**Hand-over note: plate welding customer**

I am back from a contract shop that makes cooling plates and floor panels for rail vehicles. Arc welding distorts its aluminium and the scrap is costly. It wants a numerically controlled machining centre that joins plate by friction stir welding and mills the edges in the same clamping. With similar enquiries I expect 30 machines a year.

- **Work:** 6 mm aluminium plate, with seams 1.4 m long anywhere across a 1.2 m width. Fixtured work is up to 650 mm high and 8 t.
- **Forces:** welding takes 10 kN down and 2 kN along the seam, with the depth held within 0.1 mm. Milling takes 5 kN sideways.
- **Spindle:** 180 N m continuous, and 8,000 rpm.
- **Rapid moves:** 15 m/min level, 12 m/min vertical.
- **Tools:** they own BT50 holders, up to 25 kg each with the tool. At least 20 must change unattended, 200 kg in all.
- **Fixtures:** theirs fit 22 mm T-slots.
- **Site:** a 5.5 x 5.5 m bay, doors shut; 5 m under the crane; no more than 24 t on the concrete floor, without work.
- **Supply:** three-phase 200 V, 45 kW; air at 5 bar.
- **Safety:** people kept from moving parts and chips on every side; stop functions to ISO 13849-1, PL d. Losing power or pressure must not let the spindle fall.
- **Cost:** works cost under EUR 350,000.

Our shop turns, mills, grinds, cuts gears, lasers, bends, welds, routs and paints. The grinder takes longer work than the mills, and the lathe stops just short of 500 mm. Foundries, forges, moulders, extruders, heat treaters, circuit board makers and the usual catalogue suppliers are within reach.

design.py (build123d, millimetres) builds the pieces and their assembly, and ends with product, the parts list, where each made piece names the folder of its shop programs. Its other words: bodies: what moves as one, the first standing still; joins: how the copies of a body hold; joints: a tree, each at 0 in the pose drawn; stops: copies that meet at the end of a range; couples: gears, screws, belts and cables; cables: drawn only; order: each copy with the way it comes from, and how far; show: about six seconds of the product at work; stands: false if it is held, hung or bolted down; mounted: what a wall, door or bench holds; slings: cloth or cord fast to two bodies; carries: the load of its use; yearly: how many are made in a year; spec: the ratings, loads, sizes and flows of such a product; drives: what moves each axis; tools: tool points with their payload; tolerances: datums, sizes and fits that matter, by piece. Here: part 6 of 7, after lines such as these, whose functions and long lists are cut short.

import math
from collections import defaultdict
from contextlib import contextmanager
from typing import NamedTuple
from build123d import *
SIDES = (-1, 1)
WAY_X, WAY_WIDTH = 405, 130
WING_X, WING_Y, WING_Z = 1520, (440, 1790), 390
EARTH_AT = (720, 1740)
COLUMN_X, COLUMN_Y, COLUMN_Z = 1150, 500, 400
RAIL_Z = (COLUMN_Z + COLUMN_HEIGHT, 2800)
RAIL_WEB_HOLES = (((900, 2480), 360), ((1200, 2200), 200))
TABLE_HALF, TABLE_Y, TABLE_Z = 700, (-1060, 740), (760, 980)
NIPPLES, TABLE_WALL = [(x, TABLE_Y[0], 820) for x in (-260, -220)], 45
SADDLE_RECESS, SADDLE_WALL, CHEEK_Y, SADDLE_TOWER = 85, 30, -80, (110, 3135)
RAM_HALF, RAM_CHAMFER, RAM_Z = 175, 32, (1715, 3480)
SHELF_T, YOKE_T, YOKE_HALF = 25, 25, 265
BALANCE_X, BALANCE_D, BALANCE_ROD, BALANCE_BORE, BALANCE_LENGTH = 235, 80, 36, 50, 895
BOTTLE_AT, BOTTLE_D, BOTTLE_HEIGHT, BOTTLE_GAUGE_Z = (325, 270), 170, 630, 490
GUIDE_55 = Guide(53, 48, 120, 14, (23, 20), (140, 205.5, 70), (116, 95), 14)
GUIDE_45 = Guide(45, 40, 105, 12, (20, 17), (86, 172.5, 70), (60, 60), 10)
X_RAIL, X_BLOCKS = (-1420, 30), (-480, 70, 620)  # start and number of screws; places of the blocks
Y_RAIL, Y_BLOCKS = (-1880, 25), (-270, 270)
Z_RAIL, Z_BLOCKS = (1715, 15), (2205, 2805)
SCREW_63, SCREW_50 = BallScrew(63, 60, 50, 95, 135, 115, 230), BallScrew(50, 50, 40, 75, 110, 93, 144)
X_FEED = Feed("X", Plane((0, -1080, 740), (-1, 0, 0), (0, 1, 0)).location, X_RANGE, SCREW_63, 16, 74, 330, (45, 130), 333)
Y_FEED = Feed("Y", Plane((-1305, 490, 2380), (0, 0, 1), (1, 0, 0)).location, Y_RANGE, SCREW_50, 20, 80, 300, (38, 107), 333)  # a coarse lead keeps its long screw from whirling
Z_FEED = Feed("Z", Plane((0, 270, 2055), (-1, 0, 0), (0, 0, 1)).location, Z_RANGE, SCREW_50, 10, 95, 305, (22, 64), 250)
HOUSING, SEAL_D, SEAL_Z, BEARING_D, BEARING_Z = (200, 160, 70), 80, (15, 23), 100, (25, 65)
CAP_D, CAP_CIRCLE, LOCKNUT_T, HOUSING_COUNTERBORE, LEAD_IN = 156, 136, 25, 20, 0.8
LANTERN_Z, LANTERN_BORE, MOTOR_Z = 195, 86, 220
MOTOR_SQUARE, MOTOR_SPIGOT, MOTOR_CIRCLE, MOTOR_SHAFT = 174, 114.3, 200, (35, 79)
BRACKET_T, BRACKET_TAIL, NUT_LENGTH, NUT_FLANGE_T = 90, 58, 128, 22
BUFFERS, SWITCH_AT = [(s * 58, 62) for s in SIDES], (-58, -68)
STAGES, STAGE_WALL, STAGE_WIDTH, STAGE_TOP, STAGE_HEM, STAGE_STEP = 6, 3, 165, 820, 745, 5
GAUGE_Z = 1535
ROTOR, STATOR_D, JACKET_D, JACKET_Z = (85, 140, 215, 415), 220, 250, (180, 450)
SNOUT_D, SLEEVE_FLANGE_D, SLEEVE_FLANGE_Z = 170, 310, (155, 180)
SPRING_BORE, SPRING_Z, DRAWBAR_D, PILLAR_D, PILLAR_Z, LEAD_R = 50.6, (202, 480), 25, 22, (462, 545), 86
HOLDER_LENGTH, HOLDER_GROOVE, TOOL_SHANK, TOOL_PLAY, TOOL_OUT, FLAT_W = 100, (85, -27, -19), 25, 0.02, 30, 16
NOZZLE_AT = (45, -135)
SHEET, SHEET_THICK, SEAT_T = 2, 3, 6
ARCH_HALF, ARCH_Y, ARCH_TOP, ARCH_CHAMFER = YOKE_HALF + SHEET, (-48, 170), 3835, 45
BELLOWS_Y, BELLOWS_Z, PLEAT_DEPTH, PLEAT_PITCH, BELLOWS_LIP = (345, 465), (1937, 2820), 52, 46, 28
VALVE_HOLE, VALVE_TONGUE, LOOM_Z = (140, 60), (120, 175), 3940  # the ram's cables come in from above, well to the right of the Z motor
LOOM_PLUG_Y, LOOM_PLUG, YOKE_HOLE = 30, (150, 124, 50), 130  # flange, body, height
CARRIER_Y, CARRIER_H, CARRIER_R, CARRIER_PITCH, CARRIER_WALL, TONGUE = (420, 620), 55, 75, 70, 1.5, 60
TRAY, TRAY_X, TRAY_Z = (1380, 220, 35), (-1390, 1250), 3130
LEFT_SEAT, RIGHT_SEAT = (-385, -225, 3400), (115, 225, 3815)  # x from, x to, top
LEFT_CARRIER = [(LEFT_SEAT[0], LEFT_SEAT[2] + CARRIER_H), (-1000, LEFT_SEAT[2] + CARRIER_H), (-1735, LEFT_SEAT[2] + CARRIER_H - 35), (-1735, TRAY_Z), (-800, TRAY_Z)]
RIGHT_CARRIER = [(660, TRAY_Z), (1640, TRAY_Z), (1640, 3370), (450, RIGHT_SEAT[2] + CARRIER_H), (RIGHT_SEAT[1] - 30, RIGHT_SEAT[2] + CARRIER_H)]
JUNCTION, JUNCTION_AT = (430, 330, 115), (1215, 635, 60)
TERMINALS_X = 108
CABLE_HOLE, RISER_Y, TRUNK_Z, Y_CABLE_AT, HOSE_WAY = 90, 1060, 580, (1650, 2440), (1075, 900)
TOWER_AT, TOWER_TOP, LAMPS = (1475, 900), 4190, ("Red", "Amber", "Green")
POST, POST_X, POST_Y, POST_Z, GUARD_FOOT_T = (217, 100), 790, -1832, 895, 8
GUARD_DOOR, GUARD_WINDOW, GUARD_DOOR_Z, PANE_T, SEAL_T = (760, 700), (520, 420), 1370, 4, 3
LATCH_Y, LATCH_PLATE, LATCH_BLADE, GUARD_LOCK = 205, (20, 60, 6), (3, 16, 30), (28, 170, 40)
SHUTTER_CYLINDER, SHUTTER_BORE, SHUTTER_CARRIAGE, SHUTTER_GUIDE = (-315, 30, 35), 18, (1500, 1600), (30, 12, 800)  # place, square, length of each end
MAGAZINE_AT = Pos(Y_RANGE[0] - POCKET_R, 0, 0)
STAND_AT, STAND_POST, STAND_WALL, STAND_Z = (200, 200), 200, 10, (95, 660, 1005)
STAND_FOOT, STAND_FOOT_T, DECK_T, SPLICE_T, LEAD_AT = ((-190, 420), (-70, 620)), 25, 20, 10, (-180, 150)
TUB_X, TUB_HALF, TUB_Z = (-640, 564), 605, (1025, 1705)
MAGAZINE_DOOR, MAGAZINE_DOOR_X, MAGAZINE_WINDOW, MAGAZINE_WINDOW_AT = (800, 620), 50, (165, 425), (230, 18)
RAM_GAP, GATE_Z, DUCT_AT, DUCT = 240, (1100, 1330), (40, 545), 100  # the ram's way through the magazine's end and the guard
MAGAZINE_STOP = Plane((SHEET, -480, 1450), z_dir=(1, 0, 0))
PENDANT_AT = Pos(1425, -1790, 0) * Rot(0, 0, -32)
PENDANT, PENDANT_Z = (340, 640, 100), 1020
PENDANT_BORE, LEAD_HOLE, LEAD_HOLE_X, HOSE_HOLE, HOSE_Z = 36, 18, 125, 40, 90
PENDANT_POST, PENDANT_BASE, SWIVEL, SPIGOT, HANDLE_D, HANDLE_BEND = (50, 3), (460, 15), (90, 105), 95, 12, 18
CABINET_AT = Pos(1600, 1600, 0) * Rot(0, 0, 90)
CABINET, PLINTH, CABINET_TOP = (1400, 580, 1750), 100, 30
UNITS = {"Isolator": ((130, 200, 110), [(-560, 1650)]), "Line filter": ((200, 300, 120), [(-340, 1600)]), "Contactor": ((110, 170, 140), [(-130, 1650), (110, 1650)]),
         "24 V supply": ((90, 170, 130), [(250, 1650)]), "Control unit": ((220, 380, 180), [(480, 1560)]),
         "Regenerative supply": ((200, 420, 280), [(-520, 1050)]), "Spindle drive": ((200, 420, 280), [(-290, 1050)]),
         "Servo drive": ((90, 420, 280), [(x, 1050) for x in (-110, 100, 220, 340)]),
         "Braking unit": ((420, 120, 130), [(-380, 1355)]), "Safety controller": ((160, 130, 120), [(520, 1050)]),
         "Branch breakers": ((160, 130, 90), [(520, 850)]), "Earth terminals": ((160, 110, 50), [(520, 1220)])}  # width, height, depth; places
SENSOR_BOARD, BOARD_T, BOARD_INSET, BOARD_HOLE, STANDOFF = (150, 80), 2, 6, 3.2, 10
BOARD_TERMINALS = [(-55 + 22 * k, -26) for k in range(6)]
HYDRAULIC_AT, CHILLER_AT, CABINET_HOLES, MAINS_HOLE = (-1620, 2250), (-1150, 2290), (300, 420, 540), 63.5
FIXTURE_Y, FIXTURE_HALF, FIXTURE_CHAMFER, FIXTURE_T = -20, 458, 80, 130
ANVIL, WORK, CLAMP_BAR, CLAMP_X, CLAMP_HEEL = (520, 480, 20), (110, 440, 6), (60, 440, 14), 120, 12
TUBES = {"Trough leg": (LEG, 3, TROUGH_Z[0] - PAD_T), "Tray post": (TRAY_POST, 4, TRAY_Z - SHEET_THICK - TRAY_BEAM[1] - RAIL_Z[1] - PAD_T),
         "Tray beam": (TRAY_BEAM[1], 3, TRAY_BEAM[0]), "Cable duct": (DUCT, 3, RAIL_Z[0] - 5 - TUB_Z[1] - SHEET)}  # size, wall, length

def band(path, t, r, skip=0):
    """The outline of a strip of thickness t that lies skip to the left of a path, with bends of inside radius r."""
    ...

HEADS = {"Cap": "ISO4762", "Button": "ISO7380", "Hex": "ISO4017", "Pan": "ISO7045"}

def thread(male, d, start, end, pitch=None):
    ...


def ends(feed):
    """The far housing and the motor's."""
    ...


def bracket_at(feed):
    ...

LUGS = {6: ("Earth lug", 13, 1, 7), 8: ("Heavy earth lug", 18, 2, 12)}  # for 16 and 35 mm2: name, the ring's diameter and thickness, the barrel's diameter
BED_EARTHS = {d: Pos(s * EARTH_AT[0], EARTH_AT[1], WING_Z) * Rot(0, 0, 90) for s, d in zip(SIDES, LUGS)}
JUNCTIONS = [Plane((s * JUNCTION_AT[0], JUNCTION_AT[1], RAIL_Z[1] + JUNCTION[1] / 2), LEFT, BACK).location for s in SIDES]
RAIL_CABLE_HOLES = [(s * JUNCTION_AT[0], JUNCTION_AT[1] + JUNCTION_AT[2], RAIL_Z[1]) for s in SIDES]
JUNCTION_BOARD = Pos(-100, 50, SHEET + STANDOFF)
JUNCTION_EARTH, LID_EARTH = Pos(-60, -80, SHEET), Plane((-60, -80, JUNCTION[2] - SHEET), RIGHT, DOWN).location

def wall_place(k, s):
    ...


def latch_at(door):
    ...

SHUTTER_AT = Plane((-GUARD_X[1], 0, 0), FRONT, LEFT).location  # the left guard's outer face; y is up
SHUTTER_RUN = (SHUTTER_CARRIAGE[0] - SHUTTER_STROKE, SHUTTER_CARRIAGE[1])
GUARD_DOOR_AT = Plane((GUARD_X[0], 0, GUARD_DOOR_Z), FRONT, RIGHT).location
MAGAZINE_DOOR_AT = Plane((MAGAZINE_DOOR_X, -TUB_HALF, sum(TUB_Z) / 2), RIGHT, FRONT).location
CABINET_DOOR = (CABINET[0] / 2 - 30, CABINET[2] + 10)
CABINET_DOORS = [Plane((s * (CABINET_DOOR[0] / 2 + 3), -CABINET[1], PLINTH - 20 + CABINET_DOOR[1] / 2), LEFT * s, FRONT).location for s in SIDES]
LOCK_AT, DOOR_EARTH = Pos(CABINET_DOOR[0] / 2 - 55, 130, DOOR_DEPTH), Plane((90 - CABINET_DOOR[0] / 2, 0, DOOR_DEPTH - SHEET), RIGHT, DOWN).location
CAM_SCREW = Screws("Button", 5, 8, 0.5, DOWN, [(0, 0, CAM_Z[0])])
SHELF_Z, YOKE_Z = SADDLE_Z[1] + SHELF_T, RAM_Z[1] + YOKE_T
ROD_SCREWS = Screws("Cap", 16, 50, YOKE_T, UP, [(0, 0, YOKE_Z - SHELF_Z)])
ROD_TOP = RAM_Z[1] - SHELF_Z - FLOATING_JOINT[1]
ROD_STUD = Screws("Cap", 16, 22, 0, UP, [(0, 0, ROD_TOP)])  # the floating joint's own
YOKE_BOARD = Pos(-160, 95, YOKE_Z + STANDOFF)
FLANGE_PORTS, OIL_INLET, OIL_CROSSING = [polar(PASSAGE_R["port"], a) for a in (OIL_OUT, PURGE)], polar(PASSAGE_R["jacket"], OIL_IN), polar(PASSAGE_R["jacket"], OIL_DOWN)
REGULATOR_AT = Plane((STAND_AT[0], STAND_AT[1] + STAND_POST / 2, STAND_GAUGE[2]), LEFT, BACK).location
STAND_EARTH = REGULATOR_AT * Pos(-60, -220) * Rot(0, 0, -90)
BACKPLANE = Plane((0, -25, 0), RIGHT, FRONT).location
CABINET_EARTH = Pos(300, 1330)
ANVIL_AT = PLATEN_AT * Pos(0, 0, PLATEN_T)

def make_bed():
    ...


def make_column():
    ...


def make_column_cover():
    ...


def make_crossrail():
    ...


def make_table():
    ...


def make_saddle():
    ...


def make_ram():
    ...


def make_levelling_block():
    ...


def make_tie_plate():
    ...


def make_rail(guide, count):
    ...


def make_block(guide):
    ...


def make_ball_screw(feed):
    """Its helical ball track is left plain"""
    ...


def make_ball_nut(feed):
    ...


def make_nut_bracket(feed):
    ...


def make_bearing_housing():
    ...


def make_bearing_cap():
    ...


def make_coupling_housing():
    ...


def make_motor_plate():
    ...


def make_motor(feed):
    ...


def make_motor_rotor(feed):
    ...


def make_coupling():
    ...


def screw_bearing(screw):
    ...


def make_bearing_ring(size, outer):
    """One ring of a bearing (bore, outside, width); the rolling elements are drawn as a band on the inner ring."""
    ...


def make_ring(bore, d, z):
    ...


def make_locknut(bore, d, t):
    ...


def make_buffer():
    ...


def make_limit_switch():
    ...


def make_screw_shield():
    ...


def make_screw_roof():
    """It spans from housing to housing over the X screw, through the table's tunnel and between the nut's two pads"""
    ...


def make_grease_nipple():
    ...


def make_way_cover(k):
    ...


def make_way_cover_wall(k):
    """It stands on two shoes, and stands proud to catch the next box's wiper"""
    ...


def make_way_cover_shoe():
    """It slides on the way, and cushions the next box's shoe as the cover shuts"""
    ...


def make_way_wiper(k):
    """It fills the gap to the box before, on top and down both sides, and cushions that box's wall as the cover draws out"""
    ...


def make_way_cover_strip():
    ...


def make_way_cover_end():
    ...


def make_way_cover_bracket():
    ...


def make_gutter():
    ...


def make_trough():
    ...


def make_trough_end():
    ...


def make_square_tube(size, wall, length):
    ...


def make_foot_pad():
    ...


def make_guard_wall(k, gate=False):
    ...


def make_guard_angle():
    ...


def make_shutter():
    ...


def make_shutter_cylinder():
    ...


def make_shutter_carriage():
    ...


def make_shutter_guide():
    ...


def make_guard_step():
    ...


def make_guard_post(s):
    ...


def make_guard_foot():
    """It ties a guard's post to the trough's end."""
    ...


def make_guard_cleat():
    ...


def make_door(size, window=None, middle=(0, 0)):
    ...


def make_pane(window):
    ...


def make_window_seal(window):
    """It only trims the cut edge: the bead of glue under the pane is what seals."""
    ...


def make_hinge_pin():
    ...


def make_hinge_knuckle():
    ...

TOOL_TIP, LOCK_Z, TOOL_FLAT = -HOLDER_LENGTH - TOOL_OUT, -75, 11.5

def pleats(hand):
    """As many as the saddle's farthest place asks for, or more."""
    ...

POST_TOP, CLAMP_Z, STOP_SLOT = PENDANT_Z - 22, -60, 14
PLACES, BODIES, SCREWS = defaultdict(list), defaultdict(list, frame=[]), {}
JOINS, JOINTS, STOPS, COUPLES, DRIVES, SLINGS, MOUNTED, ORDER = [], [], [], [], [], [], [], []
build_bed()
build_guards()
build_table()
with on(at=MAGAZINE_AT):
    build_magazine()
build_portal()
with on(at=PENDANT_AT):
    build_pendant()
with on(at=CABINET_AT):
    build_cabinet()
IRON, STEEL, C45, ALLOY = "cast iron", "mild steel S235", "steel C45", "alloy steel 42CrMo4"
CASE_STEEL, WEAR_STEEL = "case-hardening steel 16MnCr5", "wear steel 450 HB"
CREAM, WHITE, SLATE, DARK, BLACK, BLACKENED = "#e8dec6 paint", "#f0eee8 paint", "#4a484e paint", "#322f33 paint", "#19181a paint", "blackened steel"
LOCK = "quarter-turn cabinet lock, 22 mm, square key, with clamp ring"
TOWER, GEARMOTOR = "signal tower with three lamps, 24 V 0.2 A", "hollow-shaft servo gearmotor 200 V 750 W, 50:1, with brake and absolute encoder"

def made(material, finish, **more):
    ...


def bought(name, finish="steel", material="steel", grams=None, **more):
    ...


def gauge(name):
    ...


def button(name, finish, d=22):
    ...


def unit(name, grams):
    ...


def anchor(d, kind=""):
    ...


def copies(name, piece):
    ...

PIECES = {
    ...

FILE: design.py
    "Release cylinder": bought("hydraulic tool release cylinder, 70 bar 45 kN, stroke 15, spring return, with clamp switches", grams=13000),
    "Air nozzle": bought("air nozzle on a 240 stem, M12", BLACKENED, threads=[thread(True, 12, (0, 0, SLEEVE_FLANGE_Z[0]), (0, 0, SLEEVE_FLANGE_Z[0] + 16))]),
    "Transfer tube": bought("oil transfer tube 10x8 with two sealing rings"),
    "Hose fitting": bought("hose fitting M8x1, for a 12 hose", "nickel", "brass", threads=[thread(True, 8, (0, 0, 0), (0, 0, -6), 1)]),
    "Tool holder": bought("side lock holder BT50-SLA25-100 with pull stud", threads=[thread(False, 12, (0, -31.5, LOCK_Z), (0, -TOOL_SHANK / 2, LOCK_Z))]),
    "Welding tool": made("stainless steel 420", "steel"),
    # Head, and what stands on the crossrail
    "Saddle shelf": made(STEEL, DARK),
    "Yoke": made(STEEL, DARK),
    "Balance cylinder": bought("hydraulic balance cylinder 50/36, stroke 800, 20 bar, pushing, port in the head", DARK, grams=14000),
    "Balance rod": bought("hydraulic balance cylinder 50/36, stroke 800, 20 bar, pushing, port in the head", "chrome", threads=ROD_STUD.threads()),
    "Floating joint": bought("floating joint M16, 1 mm offset and 5 degrees, 20 kN", BLACKENED, threads=[*ROD_SCREWS.threads(), thread(True, ROD_STUD.d, (0, 0, ROD_TOP), (0, 0, ROD_TOP - ROD_STUD.length))]),
    "Accumulator": bought("nitrogen accumulator 10 l with charging and relief valves, M24", DARK, grams=24000, threads=[thread(True, 24, (0, 0, 0), (0, 0, -SHELF_T)), thread(False, 12, (0, -BOTTLE_D / 2 - 5, BOTTLE_GAUGE_Z), (0, 13 - BOTTLE_D / 2, BOTTLE_GAUGE_Z), 1.5)]),
    "Pressure gauge": gauge("pressure gauge 100, 40 bar"),
    "Air gauge": gauge("air gauge 80, 10 bar"),
    "Air regulator": bought("air filter-regulator with shut-off valve, 10 bar in, 5 bar out", "aluminium", "aluminium", 700),
    "Valve block": bought("solenoid valve block for tool release and air blast, two coils 24 V 0.15 A, with a throttled outlet for purge air", "aluminium", "aluminium", 2400),
    "Loom plug": bought("keyed multi-coupling: 130 A power, two signal plugs, five self-sealing hose couplings", "aluminium", "aluminium", 2200),
    "Head cover": made(STEEL, DARK),
    "Hood": made(STEEL, DARK),
    "Hood lid": made(STEEL, DARK),
    "Valve cover": made(STEEL, DARK),
    "Valve cover front": made(STEEL, DARK),
    "Valve cover back": made(STEEL, DARK),
    "Left carrier seat": made(STEEL, DARK),
    "Right carrier seat": made(STEEL, DARK),
    "Left carrier": bought("cable carrier 200x55, R75, 35 links, with end brackets", "black plastic", "PA6", 6500, flexible=True),
    "Right carrier": bought("cable carrier 200x55, R75, 39 links, with end brackets", "black plastic", "PA6", 7200, flexible=True),
    "Left bellows": bought(f"pleated way bellows 880 high, {pleats('Left')} pleats {PLEAT_DEPTH} deep, with end frames", "#151416 fabric", "fabric", 11000),
    "Right bellows": bought(f"pleated way bellows 880 high, {pleats('Right')} pleats {PLEAT_DEPTH} deep, with end frames", "#151416 fabric", "fabric", 9200),
    "Bellows guide": made(STEEL, DARK),
    "Rail end plate": made(STEEL, DARK),
    "Carrier tray": made(STEEL, CREAM),
    "Tray post": made(STEEL, DARK),
    "Tray beam": made(STEEL, CREAM),
    "Junction box": made(STEEL, CREAM),
    "Junction lid": made(STEEL, CREAM),
    "Terminal strip": bought("terminal strip, 10 ways with two for earth, 600 V 150 A", "grey plastic", "plastic", 600),
    "Sensor board": made("FR4", "green plastic"),
    "Cable bush": bought("push-in cable entry for a 90 hole", "black rubber", "rubber EPDM"),  # the membrane that grips each cable is left off
    "Pendant bush": bought("push-in cable grommet for a 36 hole", "black rubber", "rubber EPDM"),
    "Hose bush": bought("push-in cable grommet for a 40 hole", "black rubber", "rubber EPDM"),
    "Mains gland": bought("cable gland M63x1.5, for cable 34 to 44", "nickel", "brass", threads=[thread(True, 63, (0, 0, 0), (0, 0, -12), 1.5)]),
    "Gland nut": bought("gland locknut M63x1.5", "nickel", "brass", threads=[thread(False, 63, (0, 0, 0), (0, 0, 8), 1.5)]),
    "Hose gland": bought("weld-in gland for a 30 conduit", WHITE),
    "Earth lug": bought("ring cable lug M6 with toothed face", "tin", "copper"),
    "Heavy earth lug": bought("ring cable lug M8 for 35 mm2 with toothed face", "tin", "copper"),
    "Lead bush": bought("push-in cable grommet for an 18 hole", "black rubber", "rubber EPDM"),
    "Standoff": bought("hexagon spacer M3x10, male and female", "brass", "brass", threads=[thread(True, 3, (0, 0, -STANDOFF), (0, 0, -STANDOFF - 5)), thread(False, 3, (0, 0, 0), (0, 0, -6.5))]),
    "Signal tower": bought(TOWER, WHITE, "aluminium", 1100),
    "Red lamp": bought(TOWER, "#c0392b plastic", "plastic", 60),
    "Amber lamp": bought(TOWER, "#e0a030 plastic", "plastic", 60),
    "Green lamp": bought(TOWER, "#3c8d4f plastic", "plastic", 60),
    # Tool magazine
    "Stand foot": made(STEEL, BLACK),
    "Lower stand post": made(STEEL, BLACK),
    "Upper stand post": made(STEEL, BLACK),
    "Splice plate": made(STEEL, BLACK),
    "Stand deck": made(STEEL, BLACK),
    "Magazine tub": made(STEEL, CREAM),
    "Magazine end": made(STEEL, CREAM),
    "Magazine gate": made(STEEL, CREAM),
    "Magazine tunnel": made(STEEL, CREAM),
    "Magazine roof": made(STEEL, CREAM),
    "Cable duct": made(STEEL, CREAM),
    "Magazine door": made(STEEL, CREAM),
    "Magazine pane": made("PC", "#26242a plastic"),
    "Magazine window seal": made("rubber EPDM", "black rubber"),
    "Pedestal": made(STEEL, BLACKENED),
    "Disc shaft": made(C45, "steel"),
    "Disc hub": made(STEEL, BLACKENED),
    "Tool disc": made(STEEL, DARK),
    "Tool fork": made(WEAR_STEEL, BLACKENED),
    "Fork strap": made(STEEL, BLACKENED),
    "Disc key": bought("parallel key DIN 6885 A 8x7x50"),
    "Disc bearing inner ring": bought("ball bearing 6208-2RS, 40x80x18"),
    "Disc bearing outer ring": bought("ball bearing 6208-2RS, 40x80x18"),
    "Magazine gearmotor": bought(GEARMOTOR, BLACK, grams=13000),
    "Gearmotor output": bought(GEARMOTOR),
    # Pendant and cabinet
    "Pendant base": made(STEEL, DARK),
    "Pendant post": made(STEEL, WHITE),
    "Pendant spigot": made(STEEL, WHITE),
    "Thrust washer": bought("plain thrust washer 36x50x2", "black plastic", "plastic"),
    "Pendant swivel": made(STEEL, DARK),
    "Pendant case": made(STEEL, SLATE),
    "Pendant floor": made(STEEL, SLATE),
    "Handle pad": made(STEEL, SLATE),
    "Pendant back": made(STEEL, SLATE),
    "Side handle": made(STEEL, SLATE),
    "Low handle": made(STEEL, SLATE),
    "Display": bought("CNC display unit with soft keys, 24 V 1.5 A", "#55545a plastic", "plastic", 3200),
    "Screen": bought("CNC display unit with soft keys, 24 V 1.5 A", "#1d1b20 plastic", "glass"),
    "Keyboard": bought("CNC keyboard unit, 24 V 0.1 A", "#c4bfb4 plastic", "plastic", 700),
    "Key panel": bought("machine key panel, 24 V 0.3 A", "#6a686c plastic", "plastic", 350),
    "Start button": button("green push button", "#2e8b57 plastic"),
    "Hold button": button("yellow push button", "#d8b430 plastic"),
    "Stop button": button("red push button", "#c0281e plastic"),
    "Selector": button("rotary selector switch", "black plastic"),
    "Emergency stop": button("latching emergency stop with two break contacts", "#c0281e plastic"),
    "Small button": button("white push button", "#c4bfb4 plastic", 16),
    "Reset button": button("blue reset button", "#2f5fa8 plastic", 16),
    "Handwheel": bought("handwheel pulse generator in its cradle, 24 V", "black plastic", "plastic", 550),
    "Cabinet plinth": made(STEEL, CREAM),
    "Cabinet top": made(STEEL, CREAM),
    "Left cabinet side": made(STEEL, CREAM),
    "Right cabinet side": made(STEEL, CREAM),
    "Cabinet back": made(STEEL, CREAM),
    "Cabinet mullion": made(STEEL, CREAM),
    "Cabinet door": made(STEEL, CREAM),
    "Isolator door": made(STEEL, CREAM),
    "Door lock": bought(LOCK, "chrome", "zinc"),
    "Door lock insert": bought(LOCK, "zinc steel", threads=CAM_SCREW.threads()),
    "Lock cam": bought("straight cam for a quarter-turn lock, 35 long, 8 square", "zinc steel"),
    "Isolator handle": bought("door-coupled breaker handle, 22 mm, padlockable, with clamp ring", "#c0281e plastic", "plastic", 150),
    "Mounting plate": made(STEEL, CREAM),
    "Isolator": unit("main circuit breaker, 3 poles, 200 V 175 A, with shunt trip and handle shaft", 2500),
    "Line filter": unit("line filter, 3 x 200 V 200 A", 9000),
    "Branch breakers": unit("row of four branch circuit breakers, 200 V: 6, 2, 10 and 10 A", 1300),
    "Earth terminals": unit("earth terminal block, 16 ways", 800),
    "Contactor": unit("contactor, 3 x 200 V 180 A, coil 24 V 0.4 A, with mirror contact", 3000),
    "24 V supply": unit("power supply, 200 V in, 24 V 20 A out, with fused outputs", 1600),
    "Control unit": unit("numerical control with PLC inputs and outputs, 24 V 3 A", 6000),
    "Regenerative supply": unit("regenerative supply, 200 V in, 300 V 45 kW out, with a 160 A link fuse", 16000),
    "Spindle drive": unit("spindle drive, 300 V in, 26 kW, 130 A peak, with safe torque off and standstill output", 15000),
    "Servo drive": unit("servo drive, 300 V in, 7 kW, 100 A peak, with safe torque off, dynamic brake and overtravel inputs", 6000),
    "Braking unit": unit("braking chopper with its resistor, on at 380 V, 4 ohm, 100 kJ a stop", 7000),
    "Safety controller": unit("safety controller, PL e: two-channel inputs, monitored reset, contactor feedback, standstill monitor, delayed outputs, 24 V 2 A", 900),
    "Cabinet cooler": bought("roof-mounted cabinet heat exchanger, fans 200 V 90 W", CREAM, grams=12000),
    "Hydraulic unit": bought("hydraulic unit, 200 V 1.5 kW, 70 bar, 30 l, with relief valve", CREAM, grams=65000),
    "Oil chiller": bought("spindle oil chiller, 200 V 1.8 kW", CREAM, grams=85000),
    # On the table
    "Plug": bought("ribbed rubber plug for a 24 counterbore", "black rubber", "rubber NBR"),
    "T-nut": bought("T-slot nut DIN 508 M20x22", BLACKENED, threads=[thread(False, 20, (0, 0, -8), (0, 0, -36))]),
    "Fixture base": made(IRON, CREAM),
    "Platen": made(IRON, "steel"),
    "Anvil": made(WEAR_STEEL, "steel"),
    "Clamp bar": made(STEEL, "steel"),
    "Workpiece": bought("aluminium plate 110x440x6, to be welded", "aluminium", "aluminium 6061-T6", prop=True),
    "Setter base": made(STEEL, CREAM),
    "Setter stand": made(STEEL, CREAM),
    "Left setter hood": made(STEEL, CREAM),
    "Right setter hood": made(STEEL, CREAM),
    "Laser head": bought("laser tool setter head with its own fused battery, radio linked", "steel", "aluminium", 2200),
    # Standard parts
    "Dowel pin": {"bought": "ISO2338 12x70"},
    "Portal dowel": {"bought": "ISO2338 16x80"},
    "Feed dowel": {"bought": "ISO2338 12x40"},
    "Clinch nut M4": {"bought": "CLINCH M4"},
    "Clinch nut M6": {"bought": "CLINCH M6"},
    "Clinch standoff": {"bought": "STANDOFF M3x12"},
    "Earth stud": {"bought": "STUD M6x12"},
    "Heavy earth stud": {"bought": "STUD M8x16"},
    "Nut M6": {"bought": "ISO7040 M6"},
    "Nut M8": {"bought": "ISO7040 M8"},
    "Thin nut M24": {"bought": "ISO4035 M24x1.5", "finish": BLACKENED},
    "Snout O-ring": {"bought": "ORING 170x3"},
    "Stator O-ring": {"bought": "ORING 214x3.5"},
    "Leg anchor": anchor(10),
    "Bed anchor": anchor(24, "long "),
    "Cabinet anchor": anchor(12),
    "Pendant anchor": anchor(16),
    "Stand anchor": anchor(16, "long "),
    "Set screw M12x20": {"bought": "ISO4026 M12x20", "finish": BLACKENED},
    "Set screw M8x8": {"bought": "ISO4026 M8x8", "finish": BLACKENED},
    "Nut M24": {"bought": "ISO4032 M24", "finish": BLACKENED},
    **{name: {"bought": f"{HEADS[p.head]} {p.size}", "finish": BLACKENED if p.head == "Cap" or p.d == 24 else "zinc steel"} for name, p in SCREWS.items()},
}
for name, card in PIECES.items():
    if "bought" not in card:
        card["folder"] = name.lower().replace(" ", "_")


CABLES = []
LANES = [Vector(i, j, -i - j) * 21 for i, j in ((0, 0), (1, 0), (0, 1), (-1, 1), (-1, 0), (0, -1), (1, -1), (0.65, 0.65), (-0.65, -0.65), (1.3, -0.65), (-1.3, 0.65), (0.65, -1.3), (-0.65, 1.3))]  # side by side on runs along x, y and z
CARRIER_LANES, EARTH = [sum(CARRIER_Y) / 2 + y for y in (0, 26, -26, 46, -46, 66, -66, 84, -84)], "#7fb02a plastic"


class Bend(NamedTuple):
    at: tuple
    radius: float


def cable(d, *stations, finish="black rubber"):
    """A cable through corners, which are rounded; a body's name holds for the corners after it."""
    body, marks, radii = "frame", [], []
    for station in stations:
        if isinstance(station, str):
            body = station
        else:
            at, radius = station if isinstance(station, Bend) else (station, max(4 * d, 20))
            marks.append((body, Vector(at)))
            radii.append(radius)
    runs = [b - a for (_, a), (_, b) in zip(marks, marks[1:])]
    cuts = [0, *[r * math.tan(math.radians(a.get_angle(b)) / 2) + 1 for r, a, b in zip(radii[1:], runs, runs[1:])], 0]
    room = [min(1, 0.98 * run.length / max(a + b, 1)) for run, a, b in zip(runs, cuts, cuts[1:])]
    through = [(*marks[0], runs[0])]
    for k, (body, p) in enumerate(marks[1:-1], 1):
        cut = cuts[k] * min(room[k - 1:k + 1])
        through += [(body, p - runs[k - 1].normalized() * cut, runs[k - 1]), (body, p + runs[k].normalized() * cut, runs[k])]
    through.append((*marks[-1], runs[-1]))
    CABLES.append({"d": d, "finish": finish, "through": [[body, [round(v, 1) for v in p], [round(v, 4) for v in way.normalized()]] for body, p, way in through]})


def local(at, *points):
    return [(at * Pos(p)).position for p in points]


def lane(k, *points):
    return [Vector(p) + LANES[k] for p in points]


def socket(name, k=0, end=-1, x=0, out=90, row=0):
    """From a cabinet unit's upper or lower terminals to where its cable turns."""
    (_, height, depth), spots = UNITS[name]
    return local(CABINET_AT * BACKPLANE * Pos(spots[k][0] + x, spots[k][1] + end * (height / 2 - 40) + row), (0, 0, depth), (0, 0, depth + out))


def leave(start, hole, k):
    """Down from a unit's terminals, and out through a hole in the cabinet's back."""
    y, (x, y0, _) = CABINET_AT.position.Y + CABINET_HOLES[hole], start[-1]
    along = [(x, y0, TRUNK_Z + LANES[k].Z), (x, y + LANES[k].Y, TRUNK_Z + LANES[k].Z)] if abs(y - y0) > 150 else [(x, y + LANES[k].Y, TRUNK_Z + LANES[k].Z)]
    return [*start, *along]


def riser(s, k):
    """Into a column's back, and up into the crossrail."""
    return lane(k, (s * COLUMN_X, CABINET_AT.position.Y + CABINET_HOLES[0], TRUNK_Z), (s * COLUMN_X, RISER_Y, TRUNK_Z), (s * JUNCTION_AT[0], RISER_Y, 1700), (s * JUNCTION_AT[0], RISER_Y, RAIL_WEB_HOLES[0][0][1] - 80))


def across(k, a, b):
    """Along the crossrail, through its webs."""
    return lane(k, (a, *RAIL_WEB_HOLES[0][0]), (b, *RAIL_WEB_HOLES[0][0]))


def to_box(s, k, z=TRAY_Z + 100):
    x, y, _ = RAIL_CABLE_HOLES[s > 0]
    return lane(k, (x, y, 2600), (x, y, z))


def strip(s, t):
    """Between a junction box's lower (t = -1) or upper hole and its terminal strip."""
    return [to_box(s, 0)[t > 0], *local(JUNCTIONS[s > 0], (0, t * 130, JUNCTION_AT[2]), (TERMINALS_X - 48, t * 60, 28), (TERMINALS_X - 48, t * 25, 28))]


def from_board(s, k, terminal_k):
    """From a terminal in a junction box out through its top."""
    return [*terminal(BOARDS[s > 0], terminal_k), to_box(s, k, TRAY_Z - 50)[1], to_box(s, k)[1]]


def carrier(s, k, body):
    """From above a junction box into the carrier's fixed end, and round to its moving end."""
    path, y = (LEFT_CARRIER, RIGHT_CARRIER)[s > 0], CARRIER_LANES[k]
    middle = [(x, y, z) for x, z, _ in band(path, CARRIER_H / 2, 0)[len(path):]][::-s]
    turn, bends = middle[0][0] - s * (170 + 15 * k), [Bend(p, CARRIER_R + CARRIER_H / 2) for p in middle[1:4]]
    return [*lane(k, (turn + s * 220, RAIL_CABLE_HOLES[0][1], TRAY_Z + 100)), (turn, RAIL_CABLE_HOLES[0][1] + LANES[k].Y, middle[0][2]), (turn, y, middle[0][2]), *bends[:2], body, bends[2]]


def to_ram(k):
    """From the right carrier's end forward over its seat, and down through the valve cover's top. At the foot of Z it passes 30 to the right of the Z motor."""
    x = VALVE_HOLE[0] + 10
    return [(x + LANES[k].X, CARRIER_LANES[k], RIGHT_SEAT[2] + CARRIER_H / 2), *lane(k, (x, 300, LOOM_Z), (*VALVE_HOLE, LOOM_Z), (*VALVE_HOLE, ARCH_TOP - 70))]


def to_plug(k):
    return [(LANES[k].X, LOOM_PLUG_Y + LANES[k].Y, YOKE_Z + z) for z in (160, LOOM_PLUG[2])]


def down_ram(k):
    """From under the loom plug to above the spindle."""
    return ["ram", *[(LANES[k].X, LOOM_PLUG_Y + LANES[k].Y, z) for z in (RAM_Z[1], 2600)]]


def terminal(at, k):
    """The k-th terminal of a sensor board, and a point above it."""
    return local(at * Pos(BOARD_TERMINALS[k]), (0, 0, 12), (0, 0, 55))


def switch_lead(at):
    return local(at * Pos(SWITCH_AT), (0, 0, 25), (0, 0, HOUSING[2] + 28))


def motor_socket(feed, t):
    return local(feed.at * Pos(0, 0, feed.span), (MOTOR_SQUARE / 2 + 18, t * 14, MOTOR_Z + feed.motor - 90))[0]


LEFT_BOARD, RIGHT_BOARD = BOARDS = [at * JUNCTION_BOARD for at in JUNCTIONS]
LEAD_Z, FLOOR = GAUGE_Z + PILLAR_Z[0], 20

# Spindle: power, encoder, the ram's sensors and valves, release oil out and back, cooling oil out and back, air
cable(26, *leave(socket("Spindle drive", out=140), 0, 0), *riser(1, 0), *strip(1, -1), finish="orange rubber")
cable(26, *strip(1, 1)[::-1], *carrier(1, 0, "ram"), *to_ram(0), *to_plug(0), finish="orange rubber")
cable(26, *down_ram(0), (0, -116, 2300), (0, -116, LEAD_Z + 80), (0, -LEAD_R, LEAD_Z + 10), (0, -LEAD_R, LEAD_Z - 26), finish="orange rubber")
cable(8, *leave(socket("Spindle drive", x=60), 0, 1), *riser(1, 1), *to_box(1, 1), *carrier(1, 1, "ram"), *to_ram(1), *to_plug(1), finish="green rubber")
cable(8, *down_ram(1), (120, 0, 2300), (120, 0, LEAD_Z + 7), (78, 0, LEAD_Z + 7), finish="green rubber")
cable(8, *from_board(1, 2, 1), *carrier(1, 2, "ram"), *to_ram(2), (40, 130, YOKE_Z + 200), (-140, 95, YOKE_Z + 120), *terminal(YOKE_BOARD, 0)[::-1], finish="grey rubber")
cable(5, "ram", *terminal(YOKE_BOARD, 5), (-60, 120, YOKE_Z + 130), (100, 120, YOKE_Z + 130), (158, 98, YOKE_Z + 130))
cable(5, "ram", *terminal(YOKE_BOARD, 3), (-110, 50, YOKE_Z + 160), *to_plug(3))
cable(5, *down_ram(3), (-60, 0, GAUGE_Z + PILLAR_Z[1] + 140), (-60, 0, GAUGE_Z + PILLAR_Z[1] + 95))
AIR_IN, AIR_OUT, AIR_BRANCH, AIR_SHUTTER = (local(MAGAZINE_AT * REGULATOR_AT, (x * 30, y, 36), (x * 90, y, 36)) for x, y in ((1, 10), (-1, 20), (-1, -20), (-1, 0)))
SUPPLIES = {**{k: [(x, HYDRAULIC_AT[1] + 115, 420), (x, HYDRAULIC_AT[1] + 115, TRUNK_Z), (x, 1920, TRUNK_Z)] for k, x in ((3, HYDRAULIC_AT[0] + 20), (8, HYDRAULIC_AT[0] + 60))},
            **{k: [(CHILLER_AT[0] + x, CHILLER_AT[1] - 240, TRUNK_Z)] for k, x in ((4, -40), (5, 40))}, 6: [*AIR_OUT, (AIR_OUT[1].X, 1900, TRUNK_Z + LANES[6].Z)]}
HOSE_ENDS = {**{k: [(95, y, YOKE_Z + 190), (95, y, YOKE_Z + z), (150, y, YOKE_Z + z)] for k, y, z in ((3, 98, 70), (6, 70, 35), (8, 122, 25))}, 4: to_plug(4), 5: to_plug(5)}
for k, start in SUPPLIES.items():
    cable(12, *start, *riser(-1, k), *across(k, -1000, HOSE_WAY[0]), *lane(k, (*HOSE_WAY, TRAY_Z + 100)), *carrier(1, k, "ram"), *to_ram(k), *HOSE_ENDS[k])
for k, (x, y), z in zip((4, 5, 7), (OIL_INLET, *FLANGE_PORTS), (PILLAR_Z[0], JACKET_Z[0], JACKET_Z[0])):
    cable(12, *down_ram(k), (x, y, 2300), (x, y, GAUGE_Z + z + 24))
cable(16, (AIR_IN[1].X, 2900, 8), (AIR_IN[1].X, 900, 8), (AIR_IN[1].X, 700, AIR_IN[1].Z), *AIR_IN[::-1])
cable(6, *local(MAGAZINE_AT * REGULATOR_AT, (0, 0, 0), (0, 0, 12 - STAND_POST)))
for d, k, y, z in ((12, 2, 110, 50), (8, 6, 85, 20), (12, 7, 130, 75)):  # from the valves: release oil, air blast, purge air
    cable(d, "ram", (150, y, YOKE_Z + z), (112, y, YOKE_Z + z), (112, y, YOKE_Z + 160), *to_plug(k))
cable(12, *down_ram(2), (0, 0, GAUGE_Z + PILLAR_Z[1] + 200), (0, 0, GAUGE_Z + PILLAR_Z[1] + 125))
cable(8, *down_ram(6), (*NOZZLE_AT, 2300), (*NOZZLE_AT, GAUGE_Z + SLEEVE_FLANGE_Z[0] + 16))

# Balance: each accumulator feeds its cylinder
for s in SIDES:
    cable(12, "saddle", (s * BOTTLE_AT[0], BOTTLE_AT[1] - BOTTLE_D / 2, SHELF_Z + 130), (s * BOTTLE_AT[0], 0, SHELF_Z + 33), (s * (BALANCE_X + 33), 0, SHELF_Z + 33))

# Grease: one nipple feeds the left row of the table's blocks, the other the ball nut and the right row, through metering tees
GREASE_X, GREASE_Z, X_NUT_Y = -NIPPLES[0][0], TABLE_Z[0] - 12, bracket_at(X_FEED).position.Y
UNDER_SCREW = [(x, X_NUT_Y - 10, z) for x, z in ((NIPPLES[1][0], GREASE_Z), (-150, 686), (150, 686), (GREASE_X, GREASE_Z))]
GREASE_TUBES = [[(x, y + 6, z), (x, y + 90, z), (x, y + 90, GREASE_Z), *onward] for (x, y, z), onward in zip(NIPPLES, ([(-GREASE_X, X_BLOCKS[-1], GREASE_Z)], UNDER_SCREW))]
GREASE_TUBES += [[(GREASE_X, y, GREASE_Z) for y in X_BLOCKS[::2]], [UNDER_SCREW[0], *[(x, X_NUT_Y + BRACKET_T / 2, GREASE_Z) for x in (NIPPLES[1][0], -SCREW_63.bracket / 2)]]]
GREASE_TUBES += [[(s * x, y, GREASE_Z) for x in (GREASE_X, WAY_X - GUIDE_55.block[0] / 2)] for s in SIDES for y in X_BLOCKS]
for run in GREASE_TUBES:
    cable(6, "table", *run, finish="white rubber")

# Feed motors: power and encoder
for k, (d, t, finish) in enumerate(((17, 1, "orange rubber"), (8, -1, "green rubber"))):
    x, y, z = end = motor_socket(X_FEED, t)
    cable(d, *leave(socket("Servo drive", 0, x=20 * t), 1, k), *lane(k, (1480, 2020, TRUNK_Z), (1480, 2020, 2 * FLOOR), (1480, 2740, 2 * FLOOR), (-190, 2740, 2 * FLOOR), (-190, 2740, 660), (-190, y + 300, 660)), (-200, y, z), end, finish=finish)
    x, y, z = end = motor_socket(Y_FEED, t)
    cable(d, *leave(socket("Servo drive", 1, x=20 * t), 0, 2 + k), *riser(1, 2 + k), *lane(k, (Y_CABLE_AT[0], 900, Y_CABLE_AT[1])), (Y_CABLE_AT[0] + 20 * k, y, Y_CABLE_AT[1] + 30), (x + 30, y, z - 7), finish=finish)
    x, y, z = end = motor_socket(Z_FEED, t)
    fixed = [*leave(socket("Servo drive", 2, x=20 * t), 0, 4 + k), *riser(1, 4 + k), *across(k, 1000, -1050)]
    moving = [*carrier(-1, k, "saddle"), (x + 10, CARRIER_LANES[k], LEFT_SEAT[2] + CARRIER_H / 2), (x + 10, Z_FEED.at.position.Y + 28, z + 15 * t)]
    for run in [[*fixed, *to_box(-1, k), *moving]] if k else [[*fixed, *strip(-1, -1)], [*strip(-1, 1)[::-1], *moving]]:
        cable(d, *run, finish=finish)
cable(12, *leave(socket("Servo drive", 3), 0, 6), *riser(1, 6), *across(2, 1000, MAGAZINE_AT.position.X + DUCT_AT[0]),
      *local(MAGAZINE_AT, (DUCT_AT[0], 570, 2150), (DUCT_AT[0], DUCT_AT[1], 1760), (DUCT_AT[0], DUCT_AT[1], 1670), (DUCT_AT[0], 588, 1600), (DUCT_AT[0], 588, 1090), (*LEAD_AT, 1130), (*LEAD_AT, 800), (-60, 60, 560), (-130, 0, 565), (-185, 0, STAND_Z[2] - 290), (-80, 0, STAND_Z[2] - 290)))

# Sensors: the bus from board to board, limit switches, lamps, the shutter and the guard locks
cable(8, *leave(socket("Control unit"), 0, 7), *riser(1, 7), *to_box(1, 7, 2880), *terminal(RIGHT_BOARD, 0)[::-1], finish="grey rubber")
cable(8, *terminal(RIGHT_BOARD, 2), *to_box(1, 2, 2880)[::-1], *across(7, 1050, -1050), *to_box(-1, 2, 2880), *terminal(LEFT_BOARD, 0)[::-1], finish="grey rubber")
for k, at in enumerate(ends(X_FEED)):
    x, y, z = switch_lead(at)[-1]
    x = math.copysign(225, x)
    cable(5, *switch_lead(at), (x, y, z), (x, y + 150, 620), (x, 2720 - 8 * k, 620), (x, 2720 - 8 * k, 3), (1430, 2720 - 8 * k, 3), *lane(2 + k, (1430, 2020, 30), (1430, 2020, TRUNK_Z)), *leave(socket("Servo drive", 0, row=12 * k - 6), 1, 2 + k)[::-1])
for k, at in enumerate(ends(Y_FEED)):
    x, y, z = switch_lead(at)[-1]
    edge, hole_z = Y_FEED.at.position.Z + math.copysign(110, z - Y_FEED.at.position.Z), Y_CABLE_AT[1] - 7 - 8 * k
    cable(5, *switch_lead(at), (x, y, edge), (x + 40, 580, edge), (Y_CABLE_AT[0] - 90, 580, edge), (Y_CABLE_AT[0] - 15, 540, edge), (Y_CABLE_AT[0] - 15, 540, hole_z), (Y_CABLE_AT[0] - 15, 800, hole_z),
          *riser(1, 9 + k)[::-1], *leave(socket("Servo drive", 1, row=12 * k - 6), 0, 9 + k)[::-1])
for k, at in enumerate(ends(Z_FEED)):
    x, y, z = switch_lead(at)[-1]
    beside, over = -130 - 8 * k, SADDLE_TOWER[1] + 30
    down = [(beside, 420, over), (x, 420, over), (x, y, over), switch_lead(at)[0]] if k else [(beside, y, LEFT_SEAT[2] - 160), (beside, y, z), *switch_lead(at)[::-1]]
    cable(5, *leave(socket("Servo drive", 2, row=12 * k - 6), 0, 11 + k), *riser(1, 11 + k), *across(9 + k, 1000, -1050), *to_box(-1, 3 + k), *carrier(-1, 2 + k, "saddle"), (beside, CARRIER_LANES[2 + k], LEFT_SEAT[2] + 27), *down)
cable(6, *from_board(1, 7, 5), (TOWER_AT[0], 790, TRAY_Z + 60), (TOWER_AT[0], 790, RAIL_Z[1] + 35), (TOWER_AT[0], TOWER_AT[1] - 22, RAIL_Z[1] + 35), finish="grey rubber")
SHUTTER_PORTS = [local(SHUTTER_AT * Pos(SHUTTER_CYLINDER[0] - 35, SHUTTER_RUN[0] + y), (0, 0, SHUTTER_CYLINDER[1] - 4), (0, 0, out)) for y, out in ((0, 120), (40, 160))]
(x, y, _), past = SHUTTER_PORTS[1][1], -WING_X - 2
cable(6, *terminal(LEFT_BOARD, 5), *to_box(-1, 6, 2880)[::-1], *riser(-1, 0)[::-1], (past, 1900, TRUNK_Z), (past, y, TRUNK_Z), (x, y, TRUNK_Z), *SHUTTER_PORTS[1][::-1], finish="grey rubber")
cable(8, *AIR_SHUTTER, (SHUTTER_PORTS[0][1].X, y, AIR_SHUTTER[1].Z), *SHUTTER_PORTS[0][::-1])
lock_lead = lambda at, size: local(at * latch_at(size) * Pos(0, -90, -SHEET - GUARD_LOCK[2]), (0, 0, 0), (0, 0, -28))

for s in SIDES:
    lock, (x, y, z) = lock_lead(wall_place("front", s) * GUARD_DOOR_AT, GUARD_DOOR)
    way = [(x, y, z), (x, y, 940), (x, 440, 940), (s * 860, 440, 915), (s * 860, 560, 915), (s * 860, 560, 485), (s * 860, 1960, 485), (s * 860, 1960, 3)] + [(-860, 2800, 3), (1540, 2800, 3)] * (s < 0)
    cable(6, lock, *way, *lane(5 + (s > 0), (1540, 2020, 40), (1540, 2020, TRUNK_Z)), *leave(socket("Safety controller", x=20 + 10 * s, out=130), 1, 5 + (s > 0))[::-1])
lock, (x, y, z) = lock_lead(MAGAZINE_AT * MAGAZINE_DOOR_AT, MAGAZINE_DOOR)
cable(5, *local(MAGAZINE_AT * Pos(TUB_X[1], 0) * MAGAZINE_STOP.location, (0, 0, -40), (0, 0, -90)), (x + 10, y, z - 12), lock + Vector(0, 0, -12))
cable(6, lock, (x, y, z), (x, y, TUB_Z[0] + 12), *local(MAGAZINE_AT, (x - MAGAZINE_AT.position.X, 592, TUB_Z[0] + 12), (DUCT_AT[0] + 14, 592, TUB_Z[0] + 12), (DUCT_AT[0] + 14, 592, 1600), (DUCT_AT[0] + 11, DUCT_AT[1], 1670), (DUCT_AT[0] + 11, DUCT_AT[1], 1760), (DUCT_AT[0] + 14, 570, 2150)),
      *across(11, MAGAZINE_AT.position.X + DUCT_AT[0], 1000), *riser(1, 8)[::-1], *leave(socket("Safety controller", x=-10, out=210), 0, 8)[::-1])

# In the cabinet: mains, the link, 24 V and the stop circuit; and the floor units' supplies
cable(38, (1500, 3000, FLOOR), (1400, 2400, FLOOR), (1400, 2140, 250), (1400, 2140, TRUNK_Z), (2090, 2140, TRUNK_Z), (2090, 990, TRUNK_Z), (2090, 990, 1710), socket("Isolator", end=1, x=-30)[0])
for d, a, b in ((30, ("Isolator", 0, -1), ("Line filter", 0, -1)), (30, ("Line filter", 0, 1), ("Contactor", 0, 1)), (30, ("Contactor", 0, -1), ("Contactor", 1, -1)), (30, ("Contactor", 1, 1), ("Regenerative supply", 0, 1)),
                (14, ("Line filter", 0, -1, 60), ("Branch breakers", 0, 1)), (8, ("Branch breakers", 0, -1, 50), ("24 V supply", 0, 1)),
                (8, ("24 V supply", 0, -1), ("Control unit", 0, 1, -60))):
    depth = max(UNITS[end[0]][0][2] for end in (a, b, *[("Servo drive",)] * ("Branch breakers" in (a[0], b[0])))) + 4 * d + 20
    cable(d, *socket(*a, out=depth - UNITS[a[0]][0][2]), *socket(*b, out=depth - UNITS[b[0]][0][2])[::-1])
LINK = [("Regenerative supply", 0), ("Spindle drive", 0), *[("Servo drive", k) for k in range(4)]]
for a, b in zip(LINK, LINK[1:]):  # two cores of 50 mm2 all along the link
    for s, colour in zip(SIDES, ("black rubber", "red rubber")):
        cable(14, *socket(*a, 1, 24 * s, 70, 7 * s), *socket(*b, 1, 24 * s, 70, 7 * s)[::-1], finish=colour)
for s, colour in zip(SIDES, ("black rubber", "red rubber")):
    cable(10, *socket("Spindle drive", 0, 1, 60 + 8 * s, 110), *socket("Braking unit", x=150 + 8 * s, out=260)[::-1], finish=colour)
for a, b in zip(LINK[1:], LINK[2:]):  # safe torque off and the order to stop, from drive to drive; the spindle's standstill signal comes back in it
    cable(6, *socket(*a, 1, out=100), *socket(*b, 1, out=100)[::-1], finish="yellow rubber")
cable(6, *socket("Safety controller", end=1, x=-60, out=260), *socket(*LINK[-1], 1, out=100)[::-1], finish="yellow rubber")
cable(6, *socket("Control unit", x=-60, out=160), *socket(*LINK[-1], 1, out=60, row=-9)[::-1], finish="green rubber")
cable(6, *socket("24 V supply", x=20, out=270), *socket("Safety controller", end=1, x=-40, out=280)[::-1])
for k in range(2):  # each contactor's coil and mirror contact
    cable(6, *socket("Safety controller", end=1, x=20 * k - 20, out=290), *socket("Contactor", k, -1, 30, 270)[::-1])
cable(8, *socket("Control unit", x=-30, out=120), *socket("Safety controller", end=1, x=30, out=180)[::-1])  # the pendant's stop and reset, and the wish to open a door
cable(5, *socket("Safety controller", x=-50, out=210), *socket("Servo drive", 2, x=30, out=50)[::-1])  # the Z brake
cable(6, *socket("Branch breakers", x=20, out=325), (2040, 1200, 1500), (2040, 1200, PLINTH + CABINET[2]))
for at in CABINET_DOORS:
    cable(4, *local(CABINET_AT * at * Pos(CABINET_DOOR[0] / 2 - 14, 0), (0, 0, 0), (0, 0, -40)), *socket("Isolator", x=40, out=380)[::-1])
for k, (x, y, z) in enumerate(((HYDRAULIC_AT[0], HYDRAULIC_AT[1] + 200, 200), (CHILLER_AT[0], CHILLER_AT[1] + 240, 200))):
    cable(10, *leave(socket("Branch breakers", x=-50 + 30 * k, out=150), 1, 4 + 3 * k), *lane(4 + 3 * k, (1380, 2020, TRUNK_Z), (1380, 2020, 40)), (1380, 2840 + 15 * k, 5), (x, 2840 + 15 * k, 5), (x, y + 120, z), (x, y, z))

# Earth: from the mains' core to the terminals, and from these to the cabinet, its doors and the bed; from the bed to the magazine; from each terminal strip to its box and lid
lug = lambda at, out=50, d=6: local(at, *[(LUGS[d][1] + 10 + x, 0, LUGS[d][3] / 2) for x in (0, out)])
cable(12, *socket("Isolator", end=1, x=40, out=290), *socket("Earth terminals", end=1, x=-50, out=350)[::-1], finish=EARTH)
cable(12, *socket("Earth terminals", end=1, x=-20, out=70), *local(CABINET_AT * BACKPLANE * CABINET_EARTH, (130, 0, 120)), *lug(CABINET_AT * BACKPLANE * CABINET_EARTH, d=8)[::-1], finish=EARTH)
for hand, at in zip(("left", "right"), CABINET_DOORS):
    end = CABINET_AT * at * DOOR_EARTH
    x, y, z = local(end, (40, 0, 140))[0]
    cable(5, *socket("Earth terminals", x=30, out=360), (x, y, z - 260), f"{hand} cabinet door", *local(end, (90, 0, 60)), *lug(end, 40)[::-1], finish=EARTH)
cable(12, *leave(socket("Earth terminals", x=-40, out=200), 1, 8), (900, 2020, 560), (EARTH_AT[0], 1960, 420), *lug(BED_EARTHS[8], 80, 8)[::-1], finish=EARTH)
cable(7, *lug(BED_EARTHS[6], 80), (-EARTH_AT[0], 1940, 380), (-800, 1960, 4), (-1640, 1960, 4), (-1640, 700, 4), (-1640, 660, 120), *lug(MAGAZINE_AT * STAND_EARTH, 30)[::-1], finish=EARTH)
for at in JUNCTIONS:
    for stud, x, z in ((JUNCTION_EARTH, 48, 20), (LID_EARTH, 60, 36)):
        cable(7, *local(at, (TERMINALS_X - x + 24, -25, z), (TERMINALS_X - x + 24, -80, z)), *lug(at * stud, 20)[::-1], finish=EARTH)

# The pendant's hose over the floor, the handwheel's lead, and the blow hose on the left post
cable(30, *socket("Control unit", x=80, out=275), (2080, 2100, 180), (2080, 800, 180), (2160, 600, 15), (2160, 150, 15), (2250, -300, 15), (2100, -1100, 15), *local(PENDANT_AT, (0, 420, 15), (0, 260, HOSE_Z), (0, PENDANT_POST[0] / 2 + 6, HOSE_Z)))
cable(12, *local(PENDANT_AT, (0, 60, HOSE_Z - 5), (0, -12, HOSE_Z - 5), (0, 0, 200), (0, 0, POST_TOP)), "pendant", *local(PENDANT_AT, (0, 0, PENDANT_Z + 45), (0, 36, 1130), (0, 36, 1400), (0, -5, 1400)))
cable(9, "pendant", *local(PENDANT_AT, (190, -10, PENDANT_Z + 178), (192, -10, 880), (232, -10, 700), (200, -10, 620), (150, -10, 700), (182, 10, 880), (LEAD_HOLE_X, 0, 965), (LEAD_HOLE_X, 0, PENDANT_Z + 40)))
BLOW_X = 12 - POST_X
cable(8, (-POST_X, -1815, 1735), (BLOW_X + 14, -1790, 1740), *[(BLOW_X + 3 * k, y, z) for k, (y, z) in enumerate(((-1700, 1745), (-1570, 1680), (-1600, 1480), (-1780, 1430), (-1830, 1640), (-1730, 1735), (-1610, 1640), (-1700, 1420)))],
      (-785, -1850, 1300), (-800, -1848, 910), (-860, -1848, 800), (-820, -1848, 700), (-760, -1870, 672), (-720, -1850, 638), (-700, -1800, 638), finish="white rubber")
cable(8, (-700, -1800, 638), (-700, -480, 638), (-730, -400, 560), (-730, -340, 4), (-1540, -100, 4), (-1540, 290, 150), *AIR_BRANCH[::-1])


def pose(x, y, z, **more):
    """The way covers share the table's travel."""
    covers = {j["name"]: x / (STAGES - 1) * j["axis"][1] for j in JOINTS if " cover " in j["name"]}
    return {"X": x, "Y": y, "Z": z, **covers, **more}


WELD_THRUST = 10000
SEAM = (FIXTURE_Y + WORK[1] / 2 - 30, FIXTURE_Y - WORK[1] / 2 + 30)
PLUNGE = ANVIL_AT.position.Z + ANVIL[2] + WORK[2] + 0.5 - (GAUGE_Z + TOOL_TIP)  # in a weld the pin goes 6 deeper, until the shoulder bears

if __name__ == "__main__":
    assembly = Compound(children=[
        *copies("Bed", make_bed()),  # Bed
        *copies("Column", make_column()),  # Column
        *copies("Column cover", make_column_cover()),  # Column cover
        *copies("Crossrail", make_crossrail()),  # Crossrail
        *copies("Tie plate", make_tie_plate()),  # Tie plate
        *copies("Levelling block", make_levelling_block()),  # Levelling block
        *copies("Table", make_table()),  # Table
        *copies("Saddle", make_saddle()),  # Saddle
        *copies("Ram", make_ram()),  # Ram
        *copies("X rail", make_rail(GUIDE_55, X_RAIL[1])),  # X rail
        *copies("Y rail", make_rail(GUIDE_55, Y_RAIL[1])),  # Y rail
        *copies("Z rail", make_rail(GUIDE_45, Z_RAIL[1])),  # Z rail
        *copies("Guide block 140", make_block(GUIDE_55)),  # Guide block 140
        *copies("Guide block 86", make_block(GUIDE_45)),  # Guide block 86
        *copies("X ball screw", make_ball_screw(X_FEED)),  # X ball screw
        *copies("X ball nut", make_ball_nut(X_FEED)),  # X ball nut
        *copies("Y ball screw", make_ball_screw(Y_FEED)),  # Y ball screw
        *copies("Y ball nut", make_ball_nut(Y_FEED)),  # Y ball nut
        *copies("Z ball screw", make_ball_screw(Z_FEED)),  # Z ball screw
        *copies("Z ball nut", make_ball_nut(Z_FEED)),  # Z ball nut
        *copies("X nut bracket", make_nut_bracket(X_FEED)),  # X nut bracket
        *copies("Y nut bracket", make_nut_bracket(Y_FEED)),  # Y nut bracket
        *copies("Z nut bracket", make_nut_bracket(Z_FEED)),  # Z nut bracket
        *copies("Bearing housing", make_bearing_housing()),  # Bearing housing
        *copies("Bearing cap", make_bearing_cap()),  # Bearing cap
        *copies("Coupling housing", make_coupling_housing()),  # Coupling housing
        *copies("Motor plate", make_motor_plate()),  # Motor plate
        *copies("Screw shield", make_screw_shield()),  # Screw shield
        *copies("Screw roof", make_screw_roof()),  # Screw roof
        *copies("Screw bearing 50 inner ring", make_bearing_ring(screw_bearing(SCREW_63), False)),  # Screw bearing 50 inner ring
        *copies("Screw bearing 50 outer ring", make_bearing_ring(screw_bearing(SCREW_63), True)),  # Screw bearing 50 outer ring
        *copies("Screw bearing 40 inner ring", make_bearing_ring(screw_bearing(SCREW_50), False)),  # Screw bearing 40 inner ring
        *copies("Screw bearing 40 outer ring", make_bearing_ring(screw_bearing(SCREW_50), True)),  # Screw bearing 40 outer ring
        *copies("Shaft seal 60", make_ring(SCREW_63.land, SEAL_D + 0.3, SEAL_Z)),  # Shaft seal 60
        *copies("Shaft seal 50", make_ring(SCREW_50.land, SEAL_D + 0.3, SEAL_Z)),  # Shaft seal 50
        *copies("Locknut M50", make_locknut(50, 70, LOCKNUT_T)),  # Locknut M50
        *copies("Locknut M40", make_locknut(40, 62, LOCKNUT_T)),  # Locknut M40
        *copies("Coupling", make_coupling()),  # Coupling
        *copies("X motor", make_motor(X_FEED)),  # X motor
        *copies("X motor rotor", make_motor_rotor(X_FEED)),  # X motor rotor
        *copies("Y motor", make_motor(Y_FEED)),  # Y motor
        *copies("Y motor rotor", make_motor_rotor(Y_FEED)),  # Y motor rotor
        *copies("Z motor", make_motor(Z_FEED)),  # Z motor
        *copies("Z motor rotor", make_motor_rotor(Z_FEED)),  # Z motor rotor
        *copies("Buffer", make_buffer()),  # Buffer
        *copies("Limit switch", make_limit_switch()),  # Limit switch
        *copies("Grease nipple", make_grease_nipple()),  # Grease nipple
        *copies("Way cover 1", make_way_cover(0)),  # Way cover 1
        *copies("Way cover 2", make_way_cover(1)),  # Way cover 2
        *copies("Way cover 3", make_way_cover(2)),  # Way cover 3
        *copies("Way cover 4", make_way_cover(3)),  # Way cover 4
        *copies("Way cover 5", make_way_cover(4)),  # Way cover 5
        *copies("Way cover 6", make_way_cover(5)),  # Way cover 6
        *copies("Way cover wall 1", make_way_cover_wall(0)),  # Way cover wall 1
        *copies("Way cover wall 2", make_way_cover_wall(1)),  # Way cover wall 2
        *copies("Way cover wall 3", make_way_cover_wall(2)),  # Way cover wall 3
        *copies("Way cover wall 4", make_way_cover_wall(3)),  # Way cover wall 4
        *copies("Way cover wall 5", make_way_cover_wall(4)),  # Way cover wall 5
        *copies("Way cover wall 6", make_way_cover_wall(5)),  # Way cover wall 6
        *copies("Way cover strip", make_way_cover_strip()),  # Way cover strip
        *copies("Way cover end", make_way_cover_end()),  # Way cover end
        *copies("Way cover bracket", make_way_cover_bracket()),  # Way cover bracket
        *copies("Way cover shoe", make_way_cover_shoe()),  # Way cover shoe
        *copies("Way wiper 2", make_way_wiper(1)),  # Way wiper 2
        *copies("Way wiper 3", make_way_wiper(2)),  # Way wiper 3
        *copies("Way wiper 4", make_way_wiper(3)),  # Way wiper 4
        *copies("Way wiper 5", make_way_wiper(4)),  # Way wiper 5
        *copies("Way wiper 6", make_way_wiper(5)),  # Way wiper 6
        *copies("Gutter", make_gutter()),  # Gutter
        *copies("Trough", make_trough()),  # Trough
        *copies("Trough end", make_trough_end()),  # Trough end
        *copies("Trough leg", make_square_tube(*TUBES["Trough leg"])),  # Trough leg
        *copies("Foot pad", make_foot_pad()),  # Foot pad
        *copies("Front guard wall", make_guard_wall("front")),  # Front guard wall
        *copies("Rear guard wall", make_guard_wall("rear")),  # Rear guard wall
        *copies("Gate wall", make_guard_wall("rear", gate=True)),  # Gate wall
        *copies("Shutter", make_shutter()),  # Shutter
        *copies("Shutter cylinder", make_shutter_cylinder()),  # Shutter cylinder
        *copies("Shutter carriage", make_shutter_carriage()),  # Shutter carriage
        *copies("Shutter guide", make_shutter_guide()),  # Shutter guide
        *copies("Guard step", make_guard_step()),  # Guard step
        *copies("Guard angle", make_guard_angle()),  # Guard angle
        *copies("Guard cleat", make_guard_cleat()),  # Guard cleat
        *copies("Left guard post", make_guard_post(-1)),  # Left guard post
        *copies("Right guard post", make_guard_post(1)),  # Right guard post
        *copies("Guard foot", make_guard_foot()),  # Guard foot
        *copies("Guard door", make_door(GUARD_DOOR, GUARD_WINDOW)),  # Guard door
        *copies("Guard pane", make_pane(GUARD_WINDOW)),  # Guard pane
        *copies("Guard window seal", make_window_seal(GUARD_WINDOW)),  # Guard window seal
        *copies("Hinge pin", make_hinge_pin()),  # Hinge pin
        *copies("Hinge knuckle", make_hinge_knuckle()),  # Hinge knuckle
